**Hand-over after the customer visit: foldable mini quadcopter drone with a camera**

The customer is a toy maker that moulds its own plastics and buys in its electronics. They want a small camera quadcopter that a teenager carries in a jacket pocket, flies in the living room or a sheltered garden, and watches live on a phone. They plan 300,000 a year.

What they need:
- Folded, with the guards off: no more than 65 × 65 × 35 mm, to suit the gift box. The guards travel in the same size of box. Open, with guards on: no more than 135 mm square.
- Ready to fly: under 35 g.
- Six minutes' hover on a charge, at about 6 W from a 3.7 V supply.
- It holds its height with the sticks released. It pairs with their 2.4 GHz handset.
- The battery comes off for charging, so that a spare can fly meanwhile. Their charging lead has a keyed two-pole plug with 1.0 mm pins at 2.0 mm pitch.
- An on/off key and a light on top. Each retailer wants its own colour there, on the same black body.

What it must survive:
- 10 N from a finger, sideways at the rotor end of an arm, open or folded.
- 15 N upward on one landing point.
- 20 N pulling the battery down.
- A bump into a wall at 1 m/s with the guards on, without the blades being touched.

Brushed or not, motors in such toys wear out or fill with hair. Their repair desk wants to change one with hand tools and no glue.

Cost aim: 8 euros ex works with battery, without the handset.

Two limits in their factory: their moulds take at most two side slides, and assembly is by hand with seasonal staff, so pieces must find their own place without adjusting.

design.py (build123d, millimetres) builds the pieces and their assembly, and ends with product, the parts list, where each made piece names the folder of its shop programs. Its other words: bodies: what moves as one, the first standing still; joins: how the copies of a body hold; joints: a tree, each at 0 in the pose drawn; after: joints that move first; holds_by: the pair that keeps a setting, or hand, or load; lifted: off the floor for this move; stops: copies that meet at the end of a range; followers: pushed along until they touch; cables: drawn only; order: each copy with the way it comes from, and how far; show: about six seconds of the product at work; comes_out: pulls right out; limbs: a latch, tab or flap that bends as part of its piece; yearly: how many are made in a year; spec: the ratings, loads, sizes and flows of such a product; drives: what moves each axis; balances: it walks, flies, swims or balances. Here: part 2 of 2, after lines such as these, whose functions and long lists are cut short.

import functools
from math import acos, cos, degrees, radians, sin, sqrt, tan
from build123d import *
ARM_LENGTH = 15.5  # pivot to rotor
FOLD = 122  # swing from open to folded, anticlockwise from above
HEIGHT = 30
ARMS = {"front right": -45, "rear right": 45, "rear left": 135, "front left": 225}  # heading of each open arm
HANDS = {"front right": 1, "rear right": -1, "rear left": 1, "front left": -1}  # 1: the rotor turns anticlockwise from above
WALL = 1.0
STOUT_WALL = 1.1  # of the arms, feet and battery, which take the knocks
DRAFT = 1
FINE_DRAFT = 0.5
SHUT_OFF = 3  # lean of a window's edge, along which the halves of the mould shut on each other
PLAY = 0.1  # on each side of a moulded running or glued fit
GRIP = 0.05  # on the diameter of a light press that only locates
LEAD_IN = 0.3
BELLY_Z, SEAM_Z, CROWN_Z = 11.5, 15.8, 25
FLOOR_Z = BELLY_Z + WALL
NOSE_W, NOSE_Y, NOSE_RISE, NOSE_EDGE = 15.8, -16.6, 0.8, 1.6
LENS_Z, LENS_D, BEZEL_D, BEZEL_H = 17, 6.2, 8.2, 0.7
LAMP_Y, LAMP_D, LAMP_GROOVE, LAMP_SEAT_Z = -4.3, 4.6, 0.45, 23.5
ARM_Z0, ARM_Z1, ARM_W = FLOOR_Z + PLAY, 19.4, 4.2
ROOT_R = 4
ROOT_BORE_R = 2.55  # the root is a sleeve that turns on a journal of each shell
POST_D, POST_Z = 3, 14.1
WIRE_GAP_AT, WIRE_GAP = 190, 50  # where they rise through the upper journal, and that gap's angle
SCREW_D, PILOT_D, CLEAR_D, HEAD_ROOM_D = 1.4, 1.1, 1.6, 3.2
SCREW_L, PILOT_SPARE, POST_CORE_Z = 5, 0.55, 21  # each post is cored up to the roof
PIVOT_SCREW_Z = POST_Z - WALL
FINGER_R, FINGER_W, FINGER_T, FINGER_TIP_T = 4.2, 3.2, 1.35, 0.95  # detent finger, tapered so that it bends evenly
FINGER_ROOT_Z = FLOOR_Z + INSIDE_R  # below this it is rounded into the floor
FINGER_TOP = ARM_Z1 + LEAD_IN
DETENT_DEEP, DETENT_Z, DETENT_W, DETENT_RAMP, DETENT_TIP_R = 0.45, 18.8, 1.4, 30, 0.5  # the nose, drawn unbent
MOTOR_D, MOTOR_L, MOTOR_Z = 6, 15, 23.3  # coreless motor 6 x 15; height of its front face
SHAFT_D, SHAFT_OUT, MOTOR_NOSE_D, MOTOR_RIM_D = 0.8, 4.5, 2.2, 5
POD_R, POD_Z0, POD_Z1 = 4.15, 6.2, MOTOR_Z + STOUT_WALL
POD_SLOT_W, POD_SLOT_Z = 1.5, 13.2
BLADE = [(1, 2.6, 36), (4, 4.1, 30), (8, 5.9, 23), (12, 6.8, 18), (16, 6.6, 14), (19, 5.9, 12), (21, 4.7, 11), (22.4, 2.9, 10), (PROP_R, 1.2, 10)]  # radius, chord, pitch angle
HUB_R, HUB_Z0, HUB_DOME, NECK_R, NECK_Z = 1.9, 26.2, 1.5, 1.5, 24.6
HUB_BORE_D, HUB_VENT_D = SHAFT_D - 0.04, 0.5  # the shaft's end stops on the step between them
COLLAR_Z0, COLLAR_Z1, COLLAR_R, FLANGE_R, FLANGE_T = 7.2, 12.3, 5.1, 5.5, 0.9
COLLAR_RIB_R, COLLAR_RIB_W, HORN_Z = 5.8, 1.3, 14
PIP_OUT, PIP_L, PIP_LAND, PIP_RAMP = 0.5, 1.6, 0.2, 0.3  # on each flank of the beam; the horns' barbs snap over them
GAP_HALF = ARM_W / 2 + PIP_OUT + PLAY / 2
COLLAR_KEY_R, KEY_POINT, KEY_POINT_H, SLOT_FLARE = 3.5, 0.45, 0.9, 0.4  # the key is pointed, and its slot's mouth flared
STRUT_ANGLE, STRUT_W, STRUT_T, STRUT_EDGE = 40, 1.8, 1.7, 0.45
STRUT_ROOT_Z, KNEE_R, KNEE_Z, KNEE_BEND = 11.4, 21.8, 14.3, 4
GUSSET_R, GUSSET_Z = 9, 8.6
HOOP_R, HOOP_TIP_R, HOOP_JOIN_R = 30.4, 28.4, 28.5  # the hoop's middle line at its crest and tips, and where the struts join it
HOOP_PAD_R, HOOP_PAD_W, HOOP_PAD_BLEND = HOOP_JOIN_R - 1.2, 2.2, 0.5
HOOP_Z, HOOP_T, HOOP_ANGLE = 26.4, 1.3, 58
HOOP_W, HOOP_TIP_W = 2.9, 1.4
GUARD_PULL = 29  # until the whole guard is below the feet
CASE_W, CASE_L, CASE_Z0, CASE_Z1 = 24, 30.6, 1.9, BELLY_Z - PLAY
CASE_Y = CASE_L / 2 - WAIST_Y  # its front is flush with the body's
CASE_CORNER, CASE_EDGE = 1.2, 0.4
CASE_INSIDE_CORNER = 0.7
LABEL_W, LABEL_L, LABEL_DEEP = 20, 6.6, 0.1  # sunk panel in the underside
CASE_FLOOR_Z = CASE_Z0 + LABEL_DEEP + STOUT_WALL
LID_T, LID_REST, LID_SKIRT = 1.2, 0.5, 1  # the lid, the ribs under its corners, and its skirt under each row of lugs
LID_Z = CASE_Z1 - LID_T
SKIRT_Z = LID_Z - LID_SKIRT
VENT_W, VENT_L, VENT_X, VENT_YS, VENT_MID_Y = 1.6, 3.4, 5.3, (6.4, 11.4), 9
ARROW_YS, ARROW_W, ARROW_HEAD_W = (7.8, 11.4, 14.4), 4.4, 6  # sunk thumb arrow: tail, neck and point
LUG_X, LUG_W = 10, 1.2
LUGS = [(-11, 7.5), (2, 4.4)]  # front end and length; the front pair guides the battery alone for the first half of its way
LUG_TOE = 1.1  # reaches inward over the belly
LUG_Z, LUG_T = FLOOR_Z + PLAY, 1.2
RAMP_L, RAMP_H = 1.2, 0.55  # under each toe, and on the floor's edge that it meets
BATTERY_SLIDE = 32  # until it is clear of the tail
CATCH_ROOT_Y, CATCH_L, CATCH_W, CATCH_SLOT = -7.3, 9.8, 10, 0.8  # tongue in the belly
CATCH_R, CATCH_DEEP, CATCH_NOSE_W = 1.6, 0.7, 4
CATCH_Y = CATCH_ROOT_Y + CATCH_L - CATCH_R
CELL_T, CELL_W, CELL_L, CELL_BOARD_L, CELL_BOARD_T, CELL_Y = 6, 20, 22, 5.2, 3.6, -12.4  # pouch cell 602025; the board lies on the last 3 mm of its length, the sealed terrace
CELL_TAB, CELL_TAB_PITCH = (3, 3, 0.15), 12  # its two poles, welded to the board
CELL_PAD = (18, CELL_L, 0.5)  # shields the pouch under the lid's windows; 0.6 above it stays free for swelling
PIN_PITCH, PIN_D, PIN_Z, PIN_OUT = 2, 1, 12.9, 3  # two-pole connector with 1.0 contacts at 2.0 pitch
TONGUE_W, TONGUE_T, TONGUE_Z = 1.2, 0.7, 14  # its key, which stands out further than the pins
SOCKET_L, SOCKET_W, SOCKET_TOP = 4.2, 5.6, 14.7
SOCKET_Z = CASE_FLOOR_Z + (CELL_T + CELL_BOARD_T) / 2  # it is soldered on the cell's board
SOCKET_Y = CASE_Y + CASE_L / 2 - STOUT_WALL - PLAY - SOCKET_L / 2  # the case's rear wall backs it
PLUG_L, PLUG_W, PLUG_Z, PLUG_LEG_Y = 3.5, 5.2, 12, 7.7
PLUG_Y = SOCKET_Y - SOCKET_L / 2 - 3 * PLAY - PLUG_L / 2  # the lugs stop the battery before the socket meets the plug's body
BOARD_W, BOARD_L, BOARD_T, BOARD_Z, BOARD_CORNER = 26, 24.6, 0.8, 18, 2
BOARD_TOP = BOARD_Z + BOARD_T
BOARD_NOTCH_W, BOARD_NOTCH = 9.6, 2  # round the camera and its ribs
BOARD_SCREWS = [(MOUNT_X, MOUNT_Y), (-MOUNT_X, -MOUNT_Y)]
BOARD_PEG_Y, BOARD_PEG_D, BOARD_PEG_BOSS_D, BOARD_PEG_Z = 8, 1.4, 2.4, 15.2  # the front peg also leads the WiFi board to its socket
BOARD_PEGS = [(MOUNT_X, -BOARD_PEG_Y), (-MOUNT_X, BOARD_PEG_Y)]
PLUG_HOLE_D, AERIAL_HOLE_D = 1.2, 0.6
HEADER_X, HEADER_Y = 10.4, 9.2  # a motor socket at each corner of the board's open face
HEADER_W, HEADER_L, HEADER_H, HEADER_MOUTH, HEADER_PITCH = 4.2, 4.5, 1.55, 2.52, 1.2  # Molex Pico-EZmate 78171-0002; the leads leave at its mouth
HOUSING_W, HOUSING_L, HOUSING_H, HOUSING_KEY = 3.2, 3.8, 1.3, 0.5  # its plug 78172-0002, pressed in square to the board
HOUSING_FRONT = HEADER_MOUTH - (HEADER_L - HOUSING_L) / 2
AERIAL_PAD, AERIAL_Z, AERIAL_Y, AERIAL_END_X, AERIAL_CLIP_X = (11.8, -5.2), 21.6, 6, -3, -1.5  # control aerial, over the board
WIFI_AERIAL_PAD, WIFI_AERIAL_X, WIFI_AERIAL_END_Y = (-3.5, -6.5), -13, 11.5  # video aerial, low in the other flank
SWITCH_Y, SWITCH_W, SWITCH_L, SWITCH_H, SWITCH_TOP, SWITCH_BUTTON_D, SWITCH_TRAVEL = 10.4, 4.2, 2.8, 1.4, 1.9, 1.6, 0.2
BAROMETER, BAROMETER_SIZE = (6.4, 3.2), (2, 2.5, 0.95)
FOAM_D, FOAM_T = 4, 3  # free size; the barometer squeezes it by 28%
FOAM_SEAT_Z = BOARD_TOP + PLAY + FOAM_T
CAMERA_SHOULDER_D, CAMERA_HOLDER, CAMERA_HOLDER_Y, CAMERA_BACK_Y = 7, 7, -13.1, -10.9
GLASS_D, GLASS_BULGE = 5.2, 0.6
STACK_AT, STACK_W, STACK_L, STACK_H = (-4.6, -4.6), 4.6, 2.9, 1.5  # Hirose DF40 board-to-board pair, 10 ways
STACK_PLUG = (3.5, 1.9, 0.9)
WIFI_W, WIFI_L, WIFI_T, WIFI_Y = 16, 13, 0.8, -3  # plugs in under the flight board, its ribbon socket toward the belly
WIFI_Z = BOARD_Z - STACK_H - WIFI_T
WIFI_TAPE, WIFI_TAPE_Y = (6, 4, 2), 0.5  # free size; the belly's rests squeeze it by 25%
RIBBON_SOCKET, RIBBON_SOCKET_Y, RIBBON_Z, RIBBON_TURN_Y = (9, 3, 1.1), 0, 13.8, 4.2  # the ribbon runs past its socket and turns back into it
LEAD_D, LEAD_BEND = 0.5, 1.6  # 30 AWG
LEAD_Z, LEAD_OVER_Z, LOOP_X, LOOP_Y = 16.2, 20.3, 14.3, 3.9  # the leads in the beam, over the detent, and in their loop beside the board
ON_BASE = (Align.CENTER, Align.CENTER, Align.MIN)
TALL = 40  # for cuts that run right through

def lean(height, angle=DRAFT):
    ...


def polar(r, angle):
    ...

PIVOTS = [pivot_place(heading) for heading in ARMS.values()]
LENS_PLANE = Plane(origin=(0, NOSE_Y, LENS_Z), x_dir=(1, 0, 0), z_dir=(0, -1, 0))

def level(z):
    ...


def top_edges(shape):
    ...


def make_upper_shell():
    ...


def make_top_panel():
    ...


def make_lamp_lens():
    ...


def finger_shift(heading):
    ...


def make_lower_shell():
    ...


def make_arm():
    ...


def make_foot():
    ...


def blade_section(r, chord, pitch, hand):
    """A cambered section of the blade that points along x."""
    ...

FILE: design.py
def propeller(hand):
    with BuildPart() as blade:
        loft([blade_section(*row, hand) for row in BLADE])
    with BuildPart() as prop:
        with BuildSketch(Plane.XZ) as hub:
            Polygon((0, NECK_Z), (NECK_R, NECK_Z), (NECK_R, HUB_Z0 - 0.4), (HUB_R, HUB_Z0), (HUB_R, HEIGHT), (0, HEIGHT), align=None)
            fillet(hub.vertices().group_by(Axis.Y)[-1].sort_by(Axis.X)[-1], HUB_DOME)
        revolve(axis=Axis.Z)
        with PolarLocations(0, 2):
            add(blade.part)
        with Locations((0, 0, NECK_Z)):
            Cylinder(HUB_BORE_D / 2, MOTOR_Z + SHAFT_OUT - NECK_Z, align=ON_BASE, mode=Mode.SUBTRACT)
            Cylinder(HUB_VENT_D / 2, TALL, align=ON_BASE, mode=Mode.SUBTRACT)
            Cone(HUB_BORE_D / 2 + LEAD_IN, HUB_BORE_D / 2, LEAD_IN, align=ON_BASE, mode=Mode.SUBTRACT)
    return prop.part


def make_propeller_a():
    return propeller(1)


def make_propeller_b():
    return propeller(-1)


STRUT_LINE = [(COLLAR_R - 0.4, STRUT_ROOT_Z), (KNEE_R, KNEE_Z), (HOOP_JOIN_R, HOOP_Z)]  # radius and height


def strut():
    """Runs out from the collar along x, then up to the hoop."""
    with BuildPart() as bar:
        with BuildLine(Plane.XZ) as path:
            FilletPolyline(*STRUT_LINE, radius=KNEE_BEND)
        start, bend = (Vector(r, 0, z) for r, z in STRUT_LINE[:2])
        with BuildSketch(Plane(origin=start, x_dir=(0, 1, 0), z_dir=bend - start)):
            RectangleRounded(STRUT_W, STRUT_T, STRUT_EDGE)
        sweep(path=path.line)
        with BuildSketch(Plane.XZ):
            Polygon((start.X, STRUT_ROOT_Z), (start.X, GUSSET_Z), (GUSSET_R, STRUT_ROOT_Z), (GUSSET_R, STRUT_ROOT_Z + LEAD_IN), align=None)
        extrude(amount=WALL / 2, both=True)
        split(bisect_by=level(HOOP_Z + HOOP_T / 2 - LEAD_IN), keep=Keep.BOTTOM)
    return bar.part


BARB_Z = ARM_Z0 + PIP_LAND + PLAY / 2 + PIP_RAMP


def collar_gap():
    """The collar is open toward the foot; at the top the gap narrows between the two barbs."""
    side = [(GAP_HALF + lean(BARB_Z - COLLAR_Z0, SHUT_OFF), COLLAR_Z0), (GAP_HALF, BARB_Z - PIP_RAMP), (GAP_HALF - PIP_OUT, BARB_Z), (GAP_HALF - PIP_OUT, BARB_Z + PIP_LAND), (GAP_HALF, HORN_Z)]
    with BuildPart() as gap:
        with BuildSketch(Plane.YZ):
            Polygon(*side, *[(-y, z) for y, z in reversed(side)], align=None)
        extrude(amount=-2 * FLANGE_R)
    return gap.part


def make_guard():
    with BuildPart() as guard:
        # collar with its flange, three ribs and two horns
        with BuildSketch(Plane.XZ):
            Polygon((0, COLLAR_Z0), (COLLAR_R - lean(COLLAR_Z1 - COLLAR_Z0), COLLAR_Z0), (COLLAR_R, COLLAR_Z1 - FLANGE_T), (FLANGE_R, COLLAR_Z1 - FLANGE_T),
                    (FLANGE_R, COLLAR_Z1 - LEAD_IN), (FLANGE_R - LEAD_IN, COLLAR_Z1), (0, COLLAR_Z1), align=None)
        revolve(axis=Axis.Z)
        with BuildSketch(level(COLLAR_Z1 - LEAD_IN - PLAY)):
            with PolarLocations(COLLAR_RIB_R - 1, 3, -90, 270):
                RectangleRounded(2, COLLAR_RIB_W, 0.4)
        extrude(amount=COLLAR_Z0 + LEAD_IN + PLAY - COLLAR_Z1, taper=DRAFT)
        with BuildSketch(level(COLLAR_Z1)):
            Circle(FLANGE_R - LEAD_IN)
            Rectangle(TALL, 2 * (GAP_HALF + WALL), align=(Align.MAX, Align.CENTER), mode=Mode.INTERSECT)
        extrude(amount=HORN_Z - COLLAR_Z1)
        with PolarLocations(0, 2, -STRUT_ANGLE, 4 * STRUT_ANGLE):
            add(strut())
        with BuildSketch(Plane.XZ):
            bore = POD_R - GRIP / 2
            Polygon((0, COLLAR_Z0), (bore - lean(COLLAR_Z1 - COLLAR_Z0, FINE_DRAFT), COLLAR_Z0), (bore, COLLAR_Z1 - LEAD_IN), (bore + 2 * PLAY, COLLAR_Z1), (bore + 2 * PLAY, TALL), (0, TALL), align=None)
        revolve(axis=Axis.Z, mode=Mode.SUBTRACT)
        add(collar_gap(), mode=Mode.SUBTRACT)
        # the key runs up the pod's outer slot and stops at its end
        with BuildSketch(Plane.YZ.offset(COLLAR_KEY_R)):
            half = POD_SLOT_W / 2 - PLAY
            flank = [(half, COLLAR_Z0), (half - lean(POD_SLOT_Z - COLLAR_Z0, FINE_DRAFT), POD_SLOT_Z - KEY_POINT_H), (half - KEY_POINT, POD_SLOT_Z)]
            Polygon(*flank, *[(-y, z) for y, z in reversed(flank)], align=None)
        extrude(amount=WALL)
        # crescent hoop, with a blended pad over each strut
        with BuildPart() as hoop:
            with BuildSketch(level(HOOP_Z - HOOP_T / 2)) as plan:
                with BuildLine():
                    for side in (-1, 1):
                        tip = HOOP_TIP_R + side * HOOP_TIP_W / 2
                        ThreePointArc(polar(tip, -HOOP_ANGLE), (HOOP_R + side * HOOP_W / 2, 0), polar(tip, HOOP_ANGLE))
                        Line(polar(HOOP_TIP_R - HOOP_TIP_W / 2, side * HOOP_ANGLE), polar(HOOP_TIP_R + HOOP_TIP_W / 2, side * HOOP_ANGLE))
                make_face()
                with PolarLocations(HOOP_PAD_R, 2, -STRUT_ANGLE, 4 * STRUT_ANGLE):
                    Polygon((0, -HOOP_PAD_W / 2), (HOOP_TIP_W, -HOOP_PAD_W), (HOOP_TIP_W, HOOP_PAD_W), (0, HOOP_PAD_W / 2), align=None)
                fillet(plan.vertices(), HOOP_PAD_BLEND)
            extrude(amount=HOOP_T)
            fillet(top_edges(hoop), LEAD_IN)
    return guard.part


def case_plan(z, inset, corner):
    with BuildSketch(level(z)) as plan:
        RectangleRounded(CASE_W - 2 * inset, CASE_L - 2 * inset, corner)
    return plan.sketch


@functools.cache
def case_skin():
    with BuildPart() as skin:
        extrude(case_plan(CASE_Z1, 0, CASE_CORNER), amount=CASE_Z0 - CASE_Z1, taper=FINE_DRAFT)
        fillet(skin.faces().sort_by(Axis.Z)[0].edges(), CASE_EDGE)
        with BuildSketch(level(CASE_Z0)):
            RectangleRounded(LABEL_W, LABEL_L, CASE_EDGE)
            tail, neck, point = ARROW_YS
            flank = [(ARROW_W / 2, tail), (ARROW_W / 2, neck), (ARROW_HEAD_W / 2, neck)]
            Polygon(*flank, (0, point), *[(-x, y) for x, y in reversed(flank)], align=None)
        extrude(amount=LABEL_DEEP, mode=Mode.SUBTRACT)
    return skin.part


def make_battery_case():
    with BuildPart() as case:
        add(case_skin())
        with BuildPart(mode=Mode.SUBTRACT) as room:
            extrude(case_plan(CASE_Z1, STOUT_WALL, CASE_INSIDE_CORNER), amount=CASE_FLOOR_Z - CASE_Z1, taper=FINE_DRAFT)
            fillet(room.faces().sort_by(Axis.Z)[0].edges(), STOUT_WALL / 2)
            # the lid rests in the four corners, clear of the pouch
            with BuildSketch(level(SKIRT_Z)):
                with GridLocations(CASE_W - 2 * STOUT_WALL, CASE_L - 2 * STOUT_WALL, 2, 2):
                    Rectangle(2 * LID_REST, 4 * LID_REST)
            extrude(amount=-LID_Z, taper=-FINE_DRAFT, mode=Mode.SUBTRACT)
        with BuildSketch(level(CASE_Z0)):
            with Locations(*[(side * VENT_X, end * y) for side in (-1, 1) for end in (-1, 1) for y in VENT_YS], (0, VENT_MID_Y), (0, -VENT_MID_Y)):
                SlotOverall(VENT_L, VENT_W, rotation=90)
        extrude(amount=CASE_FLOOR_Z - CASE_Z0, mode=Mode.SUBTRACT)
        # lead-in for the catch's nose
        with BuildSketch(Plane.YZ):
            with Locations((-CASE_L / 2, CASE_Z1)):
                Polygon((0, 0), (0, -CASE_EDGE), (2 * CASE_EDGE, 0), align=None)
        extrude(amount=CATCH_NOSE_W / 2 + 2 * PLAY, both=True, mode=Mode.SUBTRACT)
    return case.part


def lug_windows(height):
    """Under the lugs' toes, for the steel that forms them."""
    with BuildPart() as windows:
        for y, length in LUGS:
            with Locations((0, y - CASE_Y + length / 2, LID_Z)), GridLocations(2 * LUG_X - LUG_W - LUG_TOE - PLAY, 0, 2, 1):
                Box(LUG_TOE + PLAY, length, height, align=ON_BASE)
    return windows.part


def lug_pair(length):
    """From y = 0 rearward: a leg with a pointed front, and a toe that is ramped below and above."""
    inner, top = LUG_X - LUG_W / 2, LUG_Z + LUG_T
    with BuildPart() as lugs:
        with Locations((LUG_X, 0, CASE_Z1)):
            Box(LUG_W, length, top - CASE_Z1, align=(Align.CENTER, Align.MIN, Align.MIN))
        chamfer(lugs.edges().filter_by(Axis.Z).group_by(Axis.Y)[0], LEAD_IN)
        with BuildSketch(Plane.YZ.offset(inner - LUG_TOE)):
            Polygon((LEAD_IN, LUG_Z + RAMP_H), (LEAD_IN + RAMP_L, LUG_Z), (length, LUG_Z), (length, top), (LEAD_IN, top), align=None)
        extrude(amount=LUG_TOE)
        split(bisect_by=Plane(origin=(0, 0, top - LEAD_IN), z_dir=(0, -LEAD_IN, RAMP_L)), keep=Keep.BOTTOM)
        mirror(about=Plane.YZ)
    return lugs.part


def lid_channel():
    """Under the lid, between its two skirts."""
    with BuildPart() as channel:
        with BuildSketch(level(LID_Z)):
            Rectangle(2 * LUG_X - LUG_W, 2 * TALL)
        extrude(amount=-LID_SKIRT, taper=-SHUT_OFF)
    return channel.part


def make_battery_lid():
    with BuildPart() as lid:
        extrude(case_plan(SKIRT_Z, STOUT_WALL + PLAY, CASE_INSIDE_CORNER - PLAY), amount=CASE_Z1 - SKIRT_Z, taper=FINE_DRAFT)
        add(lid_channel(), mode=Mode.SUBTRACT)
        add(lug_windows(LID_T), mode=Mode.SUBTRACT)
        for y, length in LUGS:
            with Locations((0, y - CASE_Y, 0)):
                add(lug_pair(length))
        # the notch that holds the socket, and the window that the catch drops into
        with BuildSketch(level(CASE_Z1)):
            with Locations((0, SOCKET_Y - CASE_Y + WALL / 2)):
                Rectangle(SOCKET_W + 2 * PLAY, SOCKET_L + WALL + 2 * PLAY)
            with Locations((0, CATCH_Y - CASE_Y)):
                Rectangle(CATCH_NOSE_W + 4 * PLAY, 2 * CATCH_R * sin(acos(1 - CATCH_DEEP / CATCH_R)) + 2 * PLAY)
        extrude(amount=-LID_T, mode=Mode.SUBTRACT)
    return lid.part


def quadrant(heading):
    """The signs of x and y at an arm's corner."""
    return [1 if v > 0 else -1 for v in polar(1, heading)]


def header_place(heading):
    """A motor socket's frame: on the board's underside, its mouth toward -y and the body's middle."""
    sx, sy = quadrant(heading)
    return Location((sx * HEADER_X, sy * HEADER_Y, BOARD_Z), (0, 0, 90 - 90 * sy))


HEADERS = [header_place(heading) for heading in ARMS.values()]
PLUG_PADS = [(PIN_PITCH / 2, PLUG_LEG_Y), (-PIN_PITCH / 2, PLUG_LEG_Y)]


def board_plan():
    with BuildSketch() as plan:
        RectangleRounded(BOARD_W, BOARD_L, BOARD_CORNER)
        with Locations((0, -BOARD_L / 2)):
            RectangleRounded(BOARD_NOTCH_W, 2 * BOARD_NOTCH, 1, mode=Mode.SUBTRACT)
    return plan.sketch


def make_flight_board():
    with BuildPart() as board:
        extrude(board_plan(), amount=BOARD_T)
        with Locations(*BOARD_SCREWS):
            Hole(CLEAR_D / 2)
        with Locations(*BOARD_PEGS):
            Hole(BOARD_PEG_D / 2)
        with Locations(*PLUG_PADS):
            Hole(PLUG_HOLE_D / 2)
        with Locations(AERIAL_PAD):
            Hole(AERIAL_HOLE_D / 2)
    return board.part


def make_barometer_foam():
    with BuildPart() as foam:
        Cylinder(FOAM_D / 2, FOAM_T, align=ON_BASE)
    return foam.part


def foam_pad(width, length, thickness):
    with BuildPart() as pad:
        Box(width, length, thickness, align=ON_BASE)
    return pad.part


def make_cell_pad():
    return foam_pad(*CELL_PAD)


def make_wifi_tape():
    return foam_pad(*WIFI_TAPE)


# Bought parts

def make_motor_can():
    with BuildPart() as can:
        with Locations((0, 0, -MOTOR_L)):
            Cylinder(MOTOR_D / 2, MOTOR_L, align=ON_BASE)
        fillet(top_edges(can), 0.4)
        Cylinder(MOTOR_NOSE_D / 2, 0.5, align=ON_BASE)
        with Locations((0, 0, -MOTOR_L)):
            Cylinder(MOTOR_RIM_D / 2, 0.8, mode=Mode.SUBTRACT)  # the brush cap lies inside the rim
        with Locations((0, 0, 0.5)):
            Hole(SHAFT_D / 2 + 0.03, MOTOR_L - 1.5)
    return can.part


def make_motor_shaft():
    with BuildPart() as shaft:
        with Locations((0, 0, 3 - MOTOR_L)):
            Cylinder(SHAFT_D / 2, SHAFT_OUT + MOTOR_L - 3, align=ON_BASE)
        chamfer(top_edges(shaft), 0.1)
    return shaft.part


def make_screw(length):
    """Pan-head screw for plastics; the shank points to -z."""
    with BuildPart() as screw:
        Cylinder(1.35, 1.15, align=ON_BASE)
        fillet(top_edges(screw), 0.5)
        with Locations((0, 0, 1.15)):
            Box(1.5, 0.35, 1.2, mode=Mode.SUBTRACT)
            Box(0.35, 1.5, 1.2, mode=Mode.SUBTRACT)
        with Locations((0, 0, -length)):
            Cone(0.15, SCREW_D / 2, 1.1, align=ON_BASE)
        with Locations((0, 0, 1.1 - length)):
            Cylinder(SCREW_D / 2, length - 1.1, align=ON_BASE)
    return screw.part


def make_camera():
    """Looks along z; the origin lies in the nose's face."""
    shoulder, holder, back = -WALL - PLAY / 2, NOSE_Y - CAMERA_HOLDER_Y, NOSE_Y - CAMERA_BACK_Y
    with BuildPart() as camera:
        with Locations((0, 0, back)):
            Box(CAMERA_HOLDER, CAMERA_HOLDER, holder - back, align=ON_BASE)
            Cylinder(CAMERA_SHOULDER_D / 2 - PLAY, shoulder - back, align=ON_BASE)
            Cylinder(LENS_D / 2 - PLAY, BEZEL_H - PLAY - back, align=ON_BASE)
        chamfer(top_edges(camera), 0.2)
        Cylinder(GLASS_D / 2, BEZEL_H, align=ON_BASE, mode=Mode.SUBTRACT)
        Cone(GLASS_D / 8, GLASS_D / 3, 0.8, align=(Align.CENTER, Align.CENTER, Align.MAX), mode=Mode.SUBTRACT)
    return camera.part

def make_camera_lens():
    with BuildPart() as lens:
        with BuildSketch(Plane.XZ):
            with BuildLine():
                Polyline((0, GLASS_BULGE), (0, 0), (GLASS_D / 2, 0), (GLASS_D / 2, 0.2))
                TangentArc((0, GLASS_BULGE), (GLASS_D / 2, 0.2), tangent=(1, 0))
            make_face()
        revolve(axis=Axis.Z)
    return lens.part


def make_wifi_board():
    with BuildPart() as board:
        with BuildSketch():
            with Locations((0, WIFI_Y)):
                RectangleRounded(WIFI_W, WIFI_L, 0.8)
            with Locations(BOARD_PEGS[0]):
                Circle(BOARD_PEG_D / 2 + PLAY, mode=Mode.SUBTRACT)
        extrude(amount=WIFI_T)
        for x, y, size in ((0.5, -5.5, (6, 6, 0.9)), (0, RIBBON_SOCKET_Y, RIBBON_SOCKET), (5.3, -4, (2, 2.5, 0.6))):  # video chip, ribbon socket, crystal
            with Locations((x, y, -size[2])):
                Box(*size, align=ON_BASE)
        with Locations((*STACK_AT, WIFI_T)):
            Box(STACK_PLUG[0], STACK_PLUG[1] + GRIP, STACK_PLUG[2], align=ON_BASE)
    return board.part


def make_wifi_socket():
    """Hangs under z = 0."""
    with BuildPart() as socket:
        with Locations((0, 0, -STACK_H)):
            Box(STACK_W, STACK_L, STACK_H, align=ON_BASE)
            Box(*STACK_PLUG, align=ON_BASE, mode=Mode.SUBTRACT)
        chamfer(socket.faces().sort_by(Axis.Z)[0].inner_wires().edges(), LEAD_IN)
    return socket.part


def housing_plan(grip):
    """The motor plug's outline; one corner is cut off as its key."""
    x, front, back = (HOUSING_W + grip) / 2, -HOUSING_FRONT, HOUSING_L - HOUSING_FRONT
    with BuildSketch(level(-HEADER_H)) as plan:
        Polygon((-x, front), (x, front), (x, back - HOUSING_KEY), (x - HOUSING_KEY, back), (-x, back), align=None)
    return plan.sketch


def make_motor_socket():
    """Hangs under z = 0."""
    with BuildPart() as socket:
        with Locations((0, HEADER_L / 2 - HEADER_MOUTH, -HEADER_H)):
            Box(HEADER_W, HEADER_L, HEADER_H, align=ON_BASE)
        extrude(housing_plan(0), amount=HOUSING_H, mode=Mode.SUBTRACT)
        with Locations((0, -HEADER_MOUTH, -HEADER_H)), GridLocations(HEADER_PITCH, 0, 2, 1):
            Box(LEAD_D + PLAY, WALL, (HOUSING_H + LEAD_D + PLAY) / 2, align=ON_BASE, mode=Mode.SUBTRACT)
    return socket.part


def make_motor_plug():
    with BuildPart() as plug:
        extrude(housing_plan(GRIP), amount=HOUSING_H)
        chamfer(top_edges(plug), 2 * PLAY)
    return plug.part


def make_power_switch():
    with BuildPart() as switch:
        Box(SWITCH_W, SWITCH_L, SWITCH_H, align=ON_BASE)
        with Locations((0, 0, SWITCH_H)):
            Hole(SWITCH_BUTTON_D / 2 + PLAY / 2, 0.5 + SWITCH_TRAVEL)
    return switch.part


def make_switch_button():
    with BuildPart() as button:
        with Locations((0, 0, SWITCH_H - 0.5)):
            Cylinder(SWITCH_BUTTON_D / 2, SWITCH_TOP - SWITCH_H + 0.5, align=ON_BASE)
    return button.part


def make_barometer():
    with BuildPart() as sensor:
        Box(*BAROMETER_SIZE, align=ON_BASE)
        with Locations((0, 0.7, BAROMETER_SIZE[2])):
            Hole(0.15, 0.2)
    return sensor.part


def make_battery_plug():
    """Right-angle header: its body stands under the board, its pins and its key point to the rear."""
    face = Plane.XZ.offset(-PLUG_L / 2)
    with BuildPart() as plug:
        with Locations((0, 0, PLUG_Z)):
            Box(PLUG_W, PLUG_L, BOARD_Z - PLUG_Z, align=ON_BASE)
        with Locations(*[(x, y - PLUG_Y, BOARD_Z) for x, y in PLUG_PADS]):
            Cylinder(PIN_D / 2, BOARD_T + 0.6, align=ON_BASE)
        with BuildSketch(face):
            with Locations((0, PIN_Z)), GridLocations(PIN_PITCH, 0, 2, 1):
                Circle(PIN_D / 2)
        extrude(amount=-PIN_OUT)
        chamfer(plug.edges().group_by(Axis.Y)[-1], LEAD_IN)
        with BuildSketch(face):
            with Locations((0, TONGUE_Z)):
                Rectangle(TONGUE_W, TONGUE_T, align=(Align.CENTER, Align.MIN))
        extrude(amount=-PIN_OUT - 0.5)
        chamfer(plug.edges().group_by(Axis.Y)[-1], 2 * PLAY)
    return plug.part


def make_battery_socket():
    """A plug that is offered upside down meets the body with its key."""
    face = Plane.XZ.offset(SOCKET_L / 2)
    with BuildPart() as socket:
        with Locations((0, 0, SOCKET_Z)):
            Box(SOCKET_W, SOCKET_L, SOCKET_TOP - SOCKET_Z, align=ON_BASE)
        chamfer(top_edges(socket), LEAD_IN)
        with BuildSketch(face):
            with Locations((0, PIN_Z)), GridLocations(PIN_PITCH, 0, 2, 1):
                Circle(PIN_D / 2)
        extrude(amount=-PIN_OUT - 0.5, mode=Mode.SUBTRACT)
        mouths = socket.faces().sort_by(Axis.Y).filter_by(Axis.Y).filter_by(lambda face: face.inner_wires())[0].inner_wires()
        chamfer(mouths.edges(), LEAD_IN)
        with BuildSketch(face):
            with Locations((0, TONGUE_Z - 2 * PLAY)):
                Rectangle(TONGUE_W + 4 * PLAY, 2 * TONGUE_T, align=(Align.CENTER, Align.MIN))
        extrude(amount=-PIN_OUT - 0.5, mode=Mode.SUBTRACT)
    return socket.part


def make_cell():
    with BuildPart() as cell:
        Box(CELL_W, CELL_L, CELL_T, align=(Align.CENTER, Align.MIN, Align.MIN))
        fillet(cell.edges().filter_by(Axis.Y), 0.3 * CELL_T)
        fillet(cell.faces().sort_by(Axis.Y)[0].edges(), 0.12 * CELL_T)
        with Locations((0, CELL_L, (CELL_T + CELL_BOARD_T) / 2)), GridLocations(CELL_TAB_PITCH, 0, 2, 1):
            Box(*CELL_TAB, align=(Align.CENTER, Align.MIN, Align.MIN))
    return cell.part


def make_cell_board():
    with BuildPart() as board:
        with Locations((0, CELL_L + CELL_BOARD_L / 2, CELL_T / 2)):
            Box(CELL_W - 1.5, CELL_BOARD_L, CELL_BOARD_T)
        fillet(board.faces().sort_by(Axis.Y)[-1].edges(), 0.5)
    return board.part


PODS = [place * Pos(ARM_LENGTH, 0, 0) for place in PIVOTS]
UPSIDE_DOWN = Rot(180, 0, 0)

if __name__ == "__main__":
    arm, foot, guard, can, shaft = make_arm(), make_foot(), make_guard(), make_motor_can(), make_motor_shaft()
    propeller_a, propeller_b = make_propeller_a(), make_propeller_b()
    screw, motor_socket, motor_plug = make_screw(SCREW_L), make_motor_socket(), make_motor_plug()
    assembly = Compound(children=[
        Location() * make_upper_shell(),  # Upper shell-1
        Location() * make_lower_shell(),  # Lower shell-1
        Location() * make_top_panel(),  # Top panel-1
        Location((0, LAMP_Y, LAMP_SEAT_Z)) * make_lamp_lens(),  # Lamp lens-1
        *[place * arm for place in PIVOTS],  # Arm
        *[place * foot for place in PODS],  # Foot
        *[place * guard for place in PODS],  # Guard
        *[place * Pos(Z=MOTOR_Z) * can for place in PODS],  # Motor can
        *[place * Pos(Z=MOTOR_Z) * shaft for place in PODS],  # Motor shaft
        *[place * Rot(Z=90) * propeller_a for place in PODS[0::2]],  # Propeller A
        *[place * Rot(Z=90) * propeller_b for place in PODS[1::2]],  # Propeller B
        *[place * Pos(Z=PIVOT_SCREW_Z) * UPSIDE_DOWN * screw for place in PIVOTS],  # Screw
        Location((0, 0, BOARD_Z)) * make_flight_board(),  # Flight board-1
        *[Pos(x, y, BOARD_Z) * UPSIDE_DOWN * screw for x, y in BOARD_SCREWS],  # Screw
        Location((0, SWITCH_Y, BOARD_TOP)) * make_power_switch(),  # Power switch-1
        Location((0, SWITCH_Y, BOARD_TOP)) * make_switch_button(),  # Switch button-1
        Location((*BAROMETER, BOARD_TOP)) * make_barometer(),  # Barometer-1
        Location((*BAROMETER, FOAM_SEAT_Z - FOAM_T)) * make_barometer_foam(),  # Barometer foam-1
        Location((0, PLUG_Y, 0)) * make_battery_plug(),  # Battery plug-1
        *[place * motor_socket for place in HEADERS],  # Motor socket
        *[place * motor_plug for place in HEADERS],  # Motor plug
        Location((*STACK_AT, BOARD_Z)) * make_wifi_socket(),  # WiFi socket-1
        LENS_PLANE.location * make_camera(),  # Camera-1
        LENS_PLANE.location * make_camera_lens(),  # Camera lens-1
        Location((0, 0, WIFI_Z)) * make_wifi_board(),  # WiFi board-1
        Location((0, WIFI_TAPE_Y, BOARD_Z - WIFI_TAPE[2])) * make_wifi_tape(),  # WiFi tape-1
        Location((0, CASE_Y, 0)) * make_battery_case(),  # Battery case-1
        Location((0, CASE_Y, 0)) * make_battery_lid(),  # Battery lid-1
        Location((0, SOCKET_Y, 0)) * make_battery_socket(),  # Battery socket-1
        Location((0, CELL_Y, CASE_FLOOR_Z)) * make_cell(),  # Cell-1
        Location((0, CELL_Y, CASE_FLOOR_Z)) * make_cell_board(),  # Cell board-1
        Location((0, CELL_Y + CELL_PAD[1] / 2, CASE_FLOOR_Z + CELL_T)) * make_cell_pad(),  # Cell pad-1
    ])


def spot(place, x, y, z):
    return list((place * Pos(x, y, z)).position)


def way(place, x, y, z):
    return list(((place * Pos(x, y, z)).position - place.position).normalized())


def motor_lead(name, place, side):
    """Turns in the foot, climbs beside the can, runs under the beam and half round the post, rises through the journal's gap,
    passes over the detent and lies in a loop beside the board, which takes up the 4.4 mm that folding sets free."""
    v, r = side * LEAD_D / 2, (POST_D / 2 + ROOT_BORE_R) / 2
    z, rise_z = LEAD_Z + v, LEAD_Z + LEAD_D / 2 + LEAD_BEND
    rise_x, rise_y = polar(r, WIRE_GAP_AT - degrees(v / r))

    def round_post(angle):
        return (*polar(r, angle), z), (*polar(1, angle + 90), 0)

    in_arm = [((ARM_LENGTH + 0.3, v, MOTOR_Z - MOTOR_L + 0.4), DOWN), ((ARM_LENGTH + 0.3, v, 7), DOWN), ((ARM_LENGTH - 1.7, v, 5), (-1, 0, 0)),
              ((ARM_LENGTH - 3.7, v, 7), UP), ((ARM_LENGTH - 3.7, v, z - 2), UP), ((ARM_LENGTH - 5.7, v, z), (-1, 0, 0)), ((ROOT_R - 0.8, 0.2, z), (-1, 0, 0)), round_post(30)]
    in_lobe = [round_post(85), round_post(WIRE_GAP_AT - degrees((LEAD_BEND + LEAD_D / 2) / r)), ((rise_x, rise_y, rise_z), UP), ((rise_x, rise_y, LEAD_OVER_Z - LEAD_BEND), UP),
               ((rise_x - LEAD_BEND, rise_y, LEAD_OVER_Z), (-1, 0, 0))]
    sx, sy = quadrant(ARMS[name])
    outer = -side * sx * sy  # 1: this lead runs nearer the side wall
    x, pin_x, pin_z = LOOP_X + outer * LEAD_D / 2, HEADER_X - outer * HEADER_PITCH / 2, BOARD_Z - HEADER_H + HOUSING_H / 2
    in_body = [((x, BOARD_L / 2, LEAD_OVER_Z), (0, -1, 0)), ((x, LOOP_Y, pin_z), (0, -1, 0)), (((x + pin_x) / 2, LOOP_Y - (x - pin_x) / 2, pin_z), (-1, 0, 0)),
               ((pin_x, LOOP_Y, pin_z), (0, 1, 0)), ((pin_x, HEADER_Y - HOUSING_FRONT, pin_z), (0, 1, 0))]
    return [*([body, spot(place, *at), way(place, *to)] for body, points in ((f"{name} arm", in_arm), ("frame", in_lobe)) for at, to in points),
            *(["frame", [sx * at[0], sy * at[1], at[2]], [sx * to[0], sy * to[1], to[2]]] for at, to in in_body)]


def formed_wire(corners, radius):
    """A run on the frame through corners, each bent square with this radius."""
    points = [Vector(corner) for corner in corners]
    legs = [(a, b, (b - a).normalized()) for a, b in zip(points, points[1:])]
    return [["frame", list(at), list(along)] for k, (a, b, along) in enumerate(legs) for at in (a + along * radius * (k > 0), b - along * radius * (k < len(legs) - 1))]


def camera_ribbon():
    slot_z = WIFI_Z - RIBBON_SOCKET[2] / 2
    return [["frame", [0, y, z], [0, *to]] for y, z, to in (
        (CAMERA_BACK_Y, RIBBON_Z, (1, 0)), (RIBBON_TURN_Y, RIBBON_Z, (1, 0)), (RIBBON_TURN_Y + (slot_z - RIBBON_Z) / 2, (slot_z + RIBBON_Z) / 2, (0, 1)),
        (RIBBON_TURN_Y, slot_z, (-1, 0)), (RIBBON_SOCKET_Y + RIBBON_SOCKET[1] / 2, slot_z, (-1, 0)))]


def detent(name, place):
    shift = finger_shift(ARMS[name])
    corners = [spot(place, u, shift + v, 0) for u in (-FINGER_R - FINGER_T, -FINGER_R) for v in (-FINGER_W / 2, FINGER_W / 2)]
    box = [[pick(c[0] for c in corners) + more, pick(c[1] for c in corners) + more, z] for pick, more, z in ((min, -0.03, FINGER_ROOT_Z), (max, 0.03, FINGER_TOP + 0.05))]
    return {"name": f"{name} detent", "of": "Lower shell-1", "box": box, "at": spot(place, -FINGER_R - FINGER_T / 2, shift, FINGER_ROOT_Z), "axis": way(place, 0, -1, 0),
            "range": [0, round(degrees(DETENT_DEEP / (DETENT_Z - FINGER_ROOT_Z)) + 0.1, 1)]}


CORNERS = [(k + 1, name, place, f"Propeller {'A' if HANDS[name] > 0 else 'B'}-{k // 2 + 1}") for k, (name, place) in enumerate(zip(ARMS, PIVOTS))]
LEAD_COLOURS = {1: ("white", "black"), -1: ("red", "blue")}  # plus and minus of the anticlockwise and of the clockwise motors, as they are sold
UP, DOWN = [0, 0, 1], [0, 0, -1]
MOTOR = "coreless motor 6 x 15, shaft 0.8, 3.7 V, 50000 rpm, in pairs: clockwise with red and blue leads, anticlockwise with white and black"
CELL = "lithium polymer pouch cell 602025, 3.7 V, 220 mAh, 45C, with 10 A protection board and thermistor"
CAMERA = "CMOS camera module 720p, 7 x 7, with lens and ribbon"
SWITCH = "tactile switch KMR211G 4.2 x 2.8 x 1.9, surface mount, 1.2 N"
BLACK = "#3c3c3f plastic"
SPIN = 1440
PARKED = 60 - FOLD  # turn of each propeller on its folded arm, so that the blades pass one another


def each(joint, value):
    return {f"{name} {joint}": value(name) if callable(value) else value for name in ARMS}


product = {
    "name": "Folding mini camera quadcopter",
    "yearly": 300000,
    "pieces": {
        "Upper shell": {"folder": "upper_shell", "material": "ABS", "finish": BLACK},
        "Lower shell": {"folder": "lower_shell", "material": "ABS", "finish": BLACK},
        "Top panel": {"folder": "top_panel", "material": "ABS", "finish": "#7d7e81 plastic"},
        "Lamp lens": {"folder": "lamp_lens", "material": "PC", "finish": "#77787b plastic"},
        "Arm": {"folder": "arm", "material": "ABS", "finish": BLACK},
        "Foot": {"folder": "foot", "material": "ABS", "finish": BLACK},
        "Guard": {"folder": "guard", "material": "PP", "finish": "#4a4a4d plastic"},
        "Propeller A": {"folder": "propeller_a", "material": "PP", "finish": "#606063 plastic"},
        "Propeller B": {"folder": "propeller_b", "material": "PP", "finish": "#606063 plastic"},
        "Battery case": {"folder": "battery_case", "material": "ABS", "finish": BLACK},
        "Battery lid": {"folder": "battery_lid", "material": "ABS", "finish": BLACK},
        "Flight board": {"folder": "flight_board", "material": "FR4", "finish": "green"},
        "Barometer foam": {"folder": "barometer_foam", "material": "foam", "finish": "black foam"},
        "WiFi tape": {"folder": "wifi_tape", "material": "foam", "finish": "white foam"},
        "Cell pad": {"folder": "cell_pad", "material": "foam", "finish": "black foam"},
        "Motor can": {"bought": MOTOR, "material": "steel, nickel plated", "finish": "nickel", "grams": 1.6},
        "Motor shaft": {"bought": MOTOR, "material": "stainless steel", "finish": "steel", "grams": 0.09},
        "Screw": {"bought": f"TAPPING {SCREW_D}x{SCREW_L}", "finish": "blackened steel"},
        "Power switch": {"bought": SWITCH, "material": "PA6", "finish": "steel", "grams": 0.04},
        "Switch button": {"bought": SWITCH, "material": "acetal", "finish": "black plastic", "grams": 0.005},
        "Barometer": {"bought": "barometric pressure sensor BMP280, 3 V", "material": "steel", "finish": "steel", "grams": 0.01},
        "Battery plug": {"bought": "keyed two-pole right-angle battery plug, 1.0 pins at 2.0 pitch, 9 A", "material": "PA6, plated brass pins", "finish": "white plastic", "grams": 0.25},
        "Battery socket": {"bought": "keyed two-pole battery socket for board mounting, 1.0 contacts at 2.0 pitch, 9 A", "material": "PA6, plated brass contacts", "finish": "white plastic", "grams": 0.25},
        "Motor socket": {"bought": "keyed socket Molex Pico-EZmate 78171-0002, 2 ways, 2.5 A", "material": "PA6", "finish": "black plastic", "grams": 0.03},
        "Motor plug": {"bought": "keyed plug Molex Pico-EZmate 78172-0002, 2 ways, 2.5 A, crimped on the motor's leads", "material": "PA6", "finish": "white plastic", "grams": 0.02},
        "WiFi socket": {"bought": "board-to-board socket Hirose DF40C-10DS, 10 ways, 0.3 A each", "material": "PA6", "finish": "black plastic", "grams": 0.02},
        "Camera": {"bought": CAMERA, "material": "PC", "finish": "black plastic", "grams": 0.5},
        "Camera lens": {"bought": CAMERA, "material": "glass", "finish": "#231c2e glass", "grams": 0.03},
        "WiFi board": {"bought": "WiFi video transmitter module, 2.4 GHz, 3.7 V 0.6 W", "material": "FR4", "finish": "#1d3f78 plastic", "grams": 1.1},
        "Cell": {"bought": CELL, "material": "foil pouch, lithium polymer", "finish": "silver foil", "grams": 5.3},
        "Cell board": {"bought": CELL, "material": "circuit board under polyimide tape", "finish": "yellow tape", "grams": 0.4},
    },
    "bodies": {
        "frame": ["Upper shell-1", "Lower shell-1"],
        **{f"{name} arm": [f"Arm-{k}", f"Foot-{k}", f"Motor can-{k}"] for k, name, _, _ in CORNERS},
        **{f"{name} propeller": [f"Motor shaft-{k}", prop] for k, name, _, prop in CORNERS},
        **{f"{name} hoop": [f"Guard-{k}"] for k, name, _, _ in CORNERS},
        "battery": ["Battery case-1", "Battery lid-1", "Battery socket-1", "Cell-1", "Cell board-1", "Cell pad-1"],
        "switch button": ["Switch button-1"],
    },
    "joins": [
        ["Top panel-1", "Upper shell-1", "glue"], ["Lamp lens-1", "Upper shell-1", "glue"], ["Camera-1", "Upper shell-1", "glue"], ["Camera lens-1", "Camera-1", "glue"], ["Barometer foam-1", "Upper shell-1", "glue"],
        ["Power switch-1", "Flight board-1", "solder"], ["Barometer-1", "Flight board-1", "solder"], ["Battery plug-1", "Flight board-1", "solder"],
        ["WiFi socket-1", "Flight board-1", "solder"], ["WiFi board-1", "WiFi socket-1", "press"], ["WiFi tape-1", "Flight board-1", "glue"], ["WiFi board-1", "WiFi tape-1", "glue"],
        ["Battery lid-1", "Battery case-1", "glue"], ["Battery socket-1", "Cell board-1", "solder"], ["Cell-1", "Battery case-1", "glue"], ["Cell pad-1", "Cell-1", "glue"],
        # a worn motor is changed dry: unplug it, unsnap the foot and push the can out
        *[join for k, _, _, prop in CORNERS for join in ([f"Motor can-{k}", f"Arm-{k}", "press"], [f"Foot-{k}", f"Arm-{k}", "snap"], [prop, f"Motor shaft-{k}", "press"],
                                                         [f"Motor socket-{k}", "Flight board-1", "solder"], [f"Motor plug-{k}", f"Motor socket-{k}", "press"])],
    ],
    "joints": [
        *[{"name": f"{name} fold", "type": "hinge", "on": "frame", "moves": f"{name} arm", "at": spot(place, 0, 0, SEAM_Z), "axis": UP, "range": [0, FOLD],
           "after": {f"{name} guard": GUARD_PULL}, "holds_by": ["Lower shell-1", f"Arm-{k}"]} for k, name, place, _ in CORNERS],
        *[{"name": f"{name} rotor", "type": "hinge", "on": f"{name} arm", "moves": f"{name} propeller", "at": spot(place, ARM_LENGTH, 0, MOTOR_Z), "axis": UP} for _, name, place, _ in CORNERS],
        *[{"name": f"{name} guard", "type": "slide", "on": f"{name} arm", "moves": f"{name} hoop", "at": spot(place, ARM_LENGTH, 0, COLLAR_Z1), "axis": DOWN, "range": [0, GUARD_PULL],
           "comes_out": True, "lifted": True, "holds_by": [f"Guard-{k}", f"Arm-{k}"]} for k, name, place, _ in CORNERS],
        {"name": "battery slide", "type": "slide", "on": "frame", "moves": "battery", "at": [0, 0, BELLY_Z], "axis": [0, 1, 0], "range": [0, BATTERY_SLIDE],
         "comes_out": True, "holds_by": ["Lower shell-1", "Battery lid-1"]},
        {"name": "switch", "type": "slide", "on": "frame", "moves": "switch button", "at": [0, SWITCH_Y, BOARD_TOP + SWITCH_TOP], "axis": DOWN, "range": [0, SWITCH_TRAVEL]},
    ],
    "limbs": [
        *[detent(name, place) for _, name, place, _ in CORNERS],
        {"name": "battery catch", "of": "Lower shell-1", "box": [[-CATCH_W / 2 - PLAY, CATCH_ROOT_Y, CASE_Z1 - CATCH_DEEP - PLAY], [CATCH_W / 2 + PLAY, CATCH_ROOT_Y + CATCH_L + PLAY, FLOOR_Z + PLAY]],
         "at": [0, CATCH_ROOT_Y, BELLY_Z + WALL / 2], "axis": [1, 0, 0], "range": [0, 5.2]},
    ],
    "followers": [
        *[{"joint": f"{name} detent", "between": [f"{name} detent", f"Arm-{k}"], "toward": -1} for k, name, _, _ in CORNERS],
        {"joint": "battery catch", "between": ["battery catch", "Battery lid-1", "Battery case-1"], "toward": -1},
    ],
    "stops": [
        *[{"joint": f"{name} fold", "at": end, "between": [f"Arm-{k}", "Lower shell-1"]} for k, name, _, _ in CORNERS for end in (0, FOLD)],
        {"joint": "battery slide", "at": 0, "between": ["Battery lid-1", "Lower shell-1"]},
    ],
    # At the rated torque a motor turns 29,000 rpm on 3.7 V, where its propeller lifts about 13 g.
    "drives": [{"joint": f"{name} rotor", "by": [f"Motor can-{k}", f"Motor shaft-{k}"], "rated": 0.0005, "peak": 0.0012, "speed": 175000, "brake": False} for k, name, _, _ in CORNERS],
    "balances": True,
    # Rails: VBAT, 3.0 to 4.2 V, from the cell (9.9 A) through its protection board and the keyed socket and plug (J1, 9 A): 3.4 A at rated torque, 7.9 A with all rotors stalled on a full cell.
    #        +3V0, 60 mA, from regulator U5, which on/off switch U6 enables.
    # Motors: 0.8 A rated and 1.9 A stalled each, from VBAT, switched low-side by Q1 to Q4 (5 A), through a keyed plug (J2 to J5, 2.5 A) and two 30 AWG leads. No brakes or encoders.
    #         Shunt R14 and its amplifier U7 give the controller the pack's current, 0.25 V an ampere; it ramps the throttle and cuts a blocked rotor.
    # Camera: on its ribbon to the WiFi board, which takes VBAT (0.16 A), ground and enable through a board-to-board socket (J6), and sends the phone's commands to U1's serial input.
    # Inertial sensor U3, barometer U4 and radio U2 are on the flight board. Both aerials are formed solid wires a quarter wave long:
    #         the radio's (J7) over the board at the right, the WiFi board's under it at the left, with the board's planes between them.
    # Stop: each press of the power key toggles U6, whatever the controller does; without +3V0 the gates' pull-downs cut all four motors.
    # The battery is charged off the craft, through its own keyed socket.
    "cables": [
        *[{"d": LEAD_D, "finish": f"{colour} pvc", "through": motor_lead(name, place, side)} for _, name, place, _ in CORNERS for side, colour in zip((1, -1), LEAD_COLOURS[HANDS[name]])],
        {"d": 0.2, "finish": "amber plastic", "through": camera_ribbon()},
        {"d": LEAD_D, "finish": "grey pvc", "through": formed_wire([(*AERIAL_PAD, BOARD_TOP), (*AERIAL_PAD, AERIAL_Z), (AERIAL_PAD[0], AERIAL_Y, AERIAL_Z), (AERIAL_END_X, AERIAL_Y, AERIAL_Z)], LEAD_BEND)},
        {"d": LEAD_D, "finish": "grey pvc", "through": formed_wire([(x, y, WIFI_Z - LEAD_D / 2) for x, y in (WIFI_AERIAL_PAD, (WIFI_AERIAL_X, WIFI_AERIAL_PAD[1]), (WIFI_AERIAL_X, WIFI_AERIAL_END_Y))], LEAD_BEND)},
    ],
    # The upper shell lies upside down. Boards go in before the arms, so that every lead and socket stays in view until the lower shell closes the body.
    "order": [
        {"put": ["Upper shell-1"]},
        {"put": ["Top panel-1"], "from": UP, "travel": 6},
        {"put": ["Lamp lens-1", "Barometer foam-1"], "from": DOWN, "travel": 16},
        {"put": ["Camera-1", "Camera lens-1"], "path": [[0, 2, 0], [0, 0, -12]]},
        {"group": "board", "steps": [{"put": ["Flight board-1"]}, {"put": ["Power switch-1", "Switch button-1"], "from": UP, "travel": 4}, {"put": ["Barometer-1"], "from": UP, "travel": 4},
                                     {"put": ["Battery plug-1", "WiFi socket-1", *[f"Motor socket-{k}" for k, *_ in CORNERS]], "from": DOWN, "travel": 4}]},
        {"put": ["@board"], "from": DOWN, "travel": 24},
        {"put": ["Screw-5", "Screw-6"], "from": DOWN, "travel": 24},
        {"put": ["WiFi tape-1"], "from": DOWN, "travel": 22},
        {"put": ["WiFi board-1"], "from": DOWN, "travel": 22},
        *[{"group": f"{name} arm", "steps": [{"put": [f"Arm-{k}"]}, {"put": [f"Motor can-{k}", f"Motor shaft-{k}"], "from": DOWN, "travel": 24}, {"put": [f"Foot-{k}"], "from": DOWN, "travel": 10}]}
          for k, name, _, _ in CORNERS],
        *[{"put": [f"@{name} arm"], "from": DOWN, "travel": 20} for name in ARMS],
        {"put": [f"Motor plug-{k}" for k, *_ in CORNERS], "from": DOWN, "travel": 10},
        {"put": ["Lower shell-1"], "from": DOWN, "travel": 22},
        {"put": [f"Screw-{k}" for k, *_ in CORNERS], "from": DOWN, "travel": 20},
        {"put": [prop for *_, prop in CORNERS], "from": UP, "travel": 6},
        {"put": [f"Guard-{k}" for k, *_ in CORNERS], "from": DOWN, "travel": HEIGHT},
        {"group": "pack", "steps": [{"put": ["Cell-1", "Cell board-1"]}, {"put": ["Battery socket-1"], "from": UP, "travel": 4}, {"put": ["Cell pad-1"], "from": UP, "travel": 8}]},
        {"group": "battery", "steps": [{"put": ["Battery case-1"]}, {"put": ["@pack"], "from": UP, "travel": 10}, {"put": ["Battery lid-1"], "from": UP, "travel": 8}]},
        {"put": ["@battery"], "from": [0, 1, 0], "travel": 80},
    ],
    "show": [
        {"move": each("rotor", lambda name: HANDS[name] * SPIN), "seconds": 2.5, "steady": True},
        {"move": each("guard", GUARD_PULL), "seconds": 0.7},
        {"move": {**each("fold", FOLD), **each("rotor", lambda name: HANDS[name] * SPIN + PARKED)}, "seconds": 1.4},
        {"move": {**each("fold", 0), **each("rotor", lambda name: HANDS[name] * SPIN)}, "seconds": 1.2},
        {"move": each("guard", 0), "seconds": 0.7},
    ],
    "spec": {"grams": 28, "volts": 3.7, "size": [None, None, HEIGHT],
             "watts": 6, "run_hours": 0.1,  # in hover
             "loads": [{"joint": "front right fold", "newtons": 10}, {"on": "Foot-1", "newtons": 15, "way": UP}, {"on": "Battery case-1", "newtons": 20, "way": DOWN}]},  # a finger, a hard landing, a pull
}
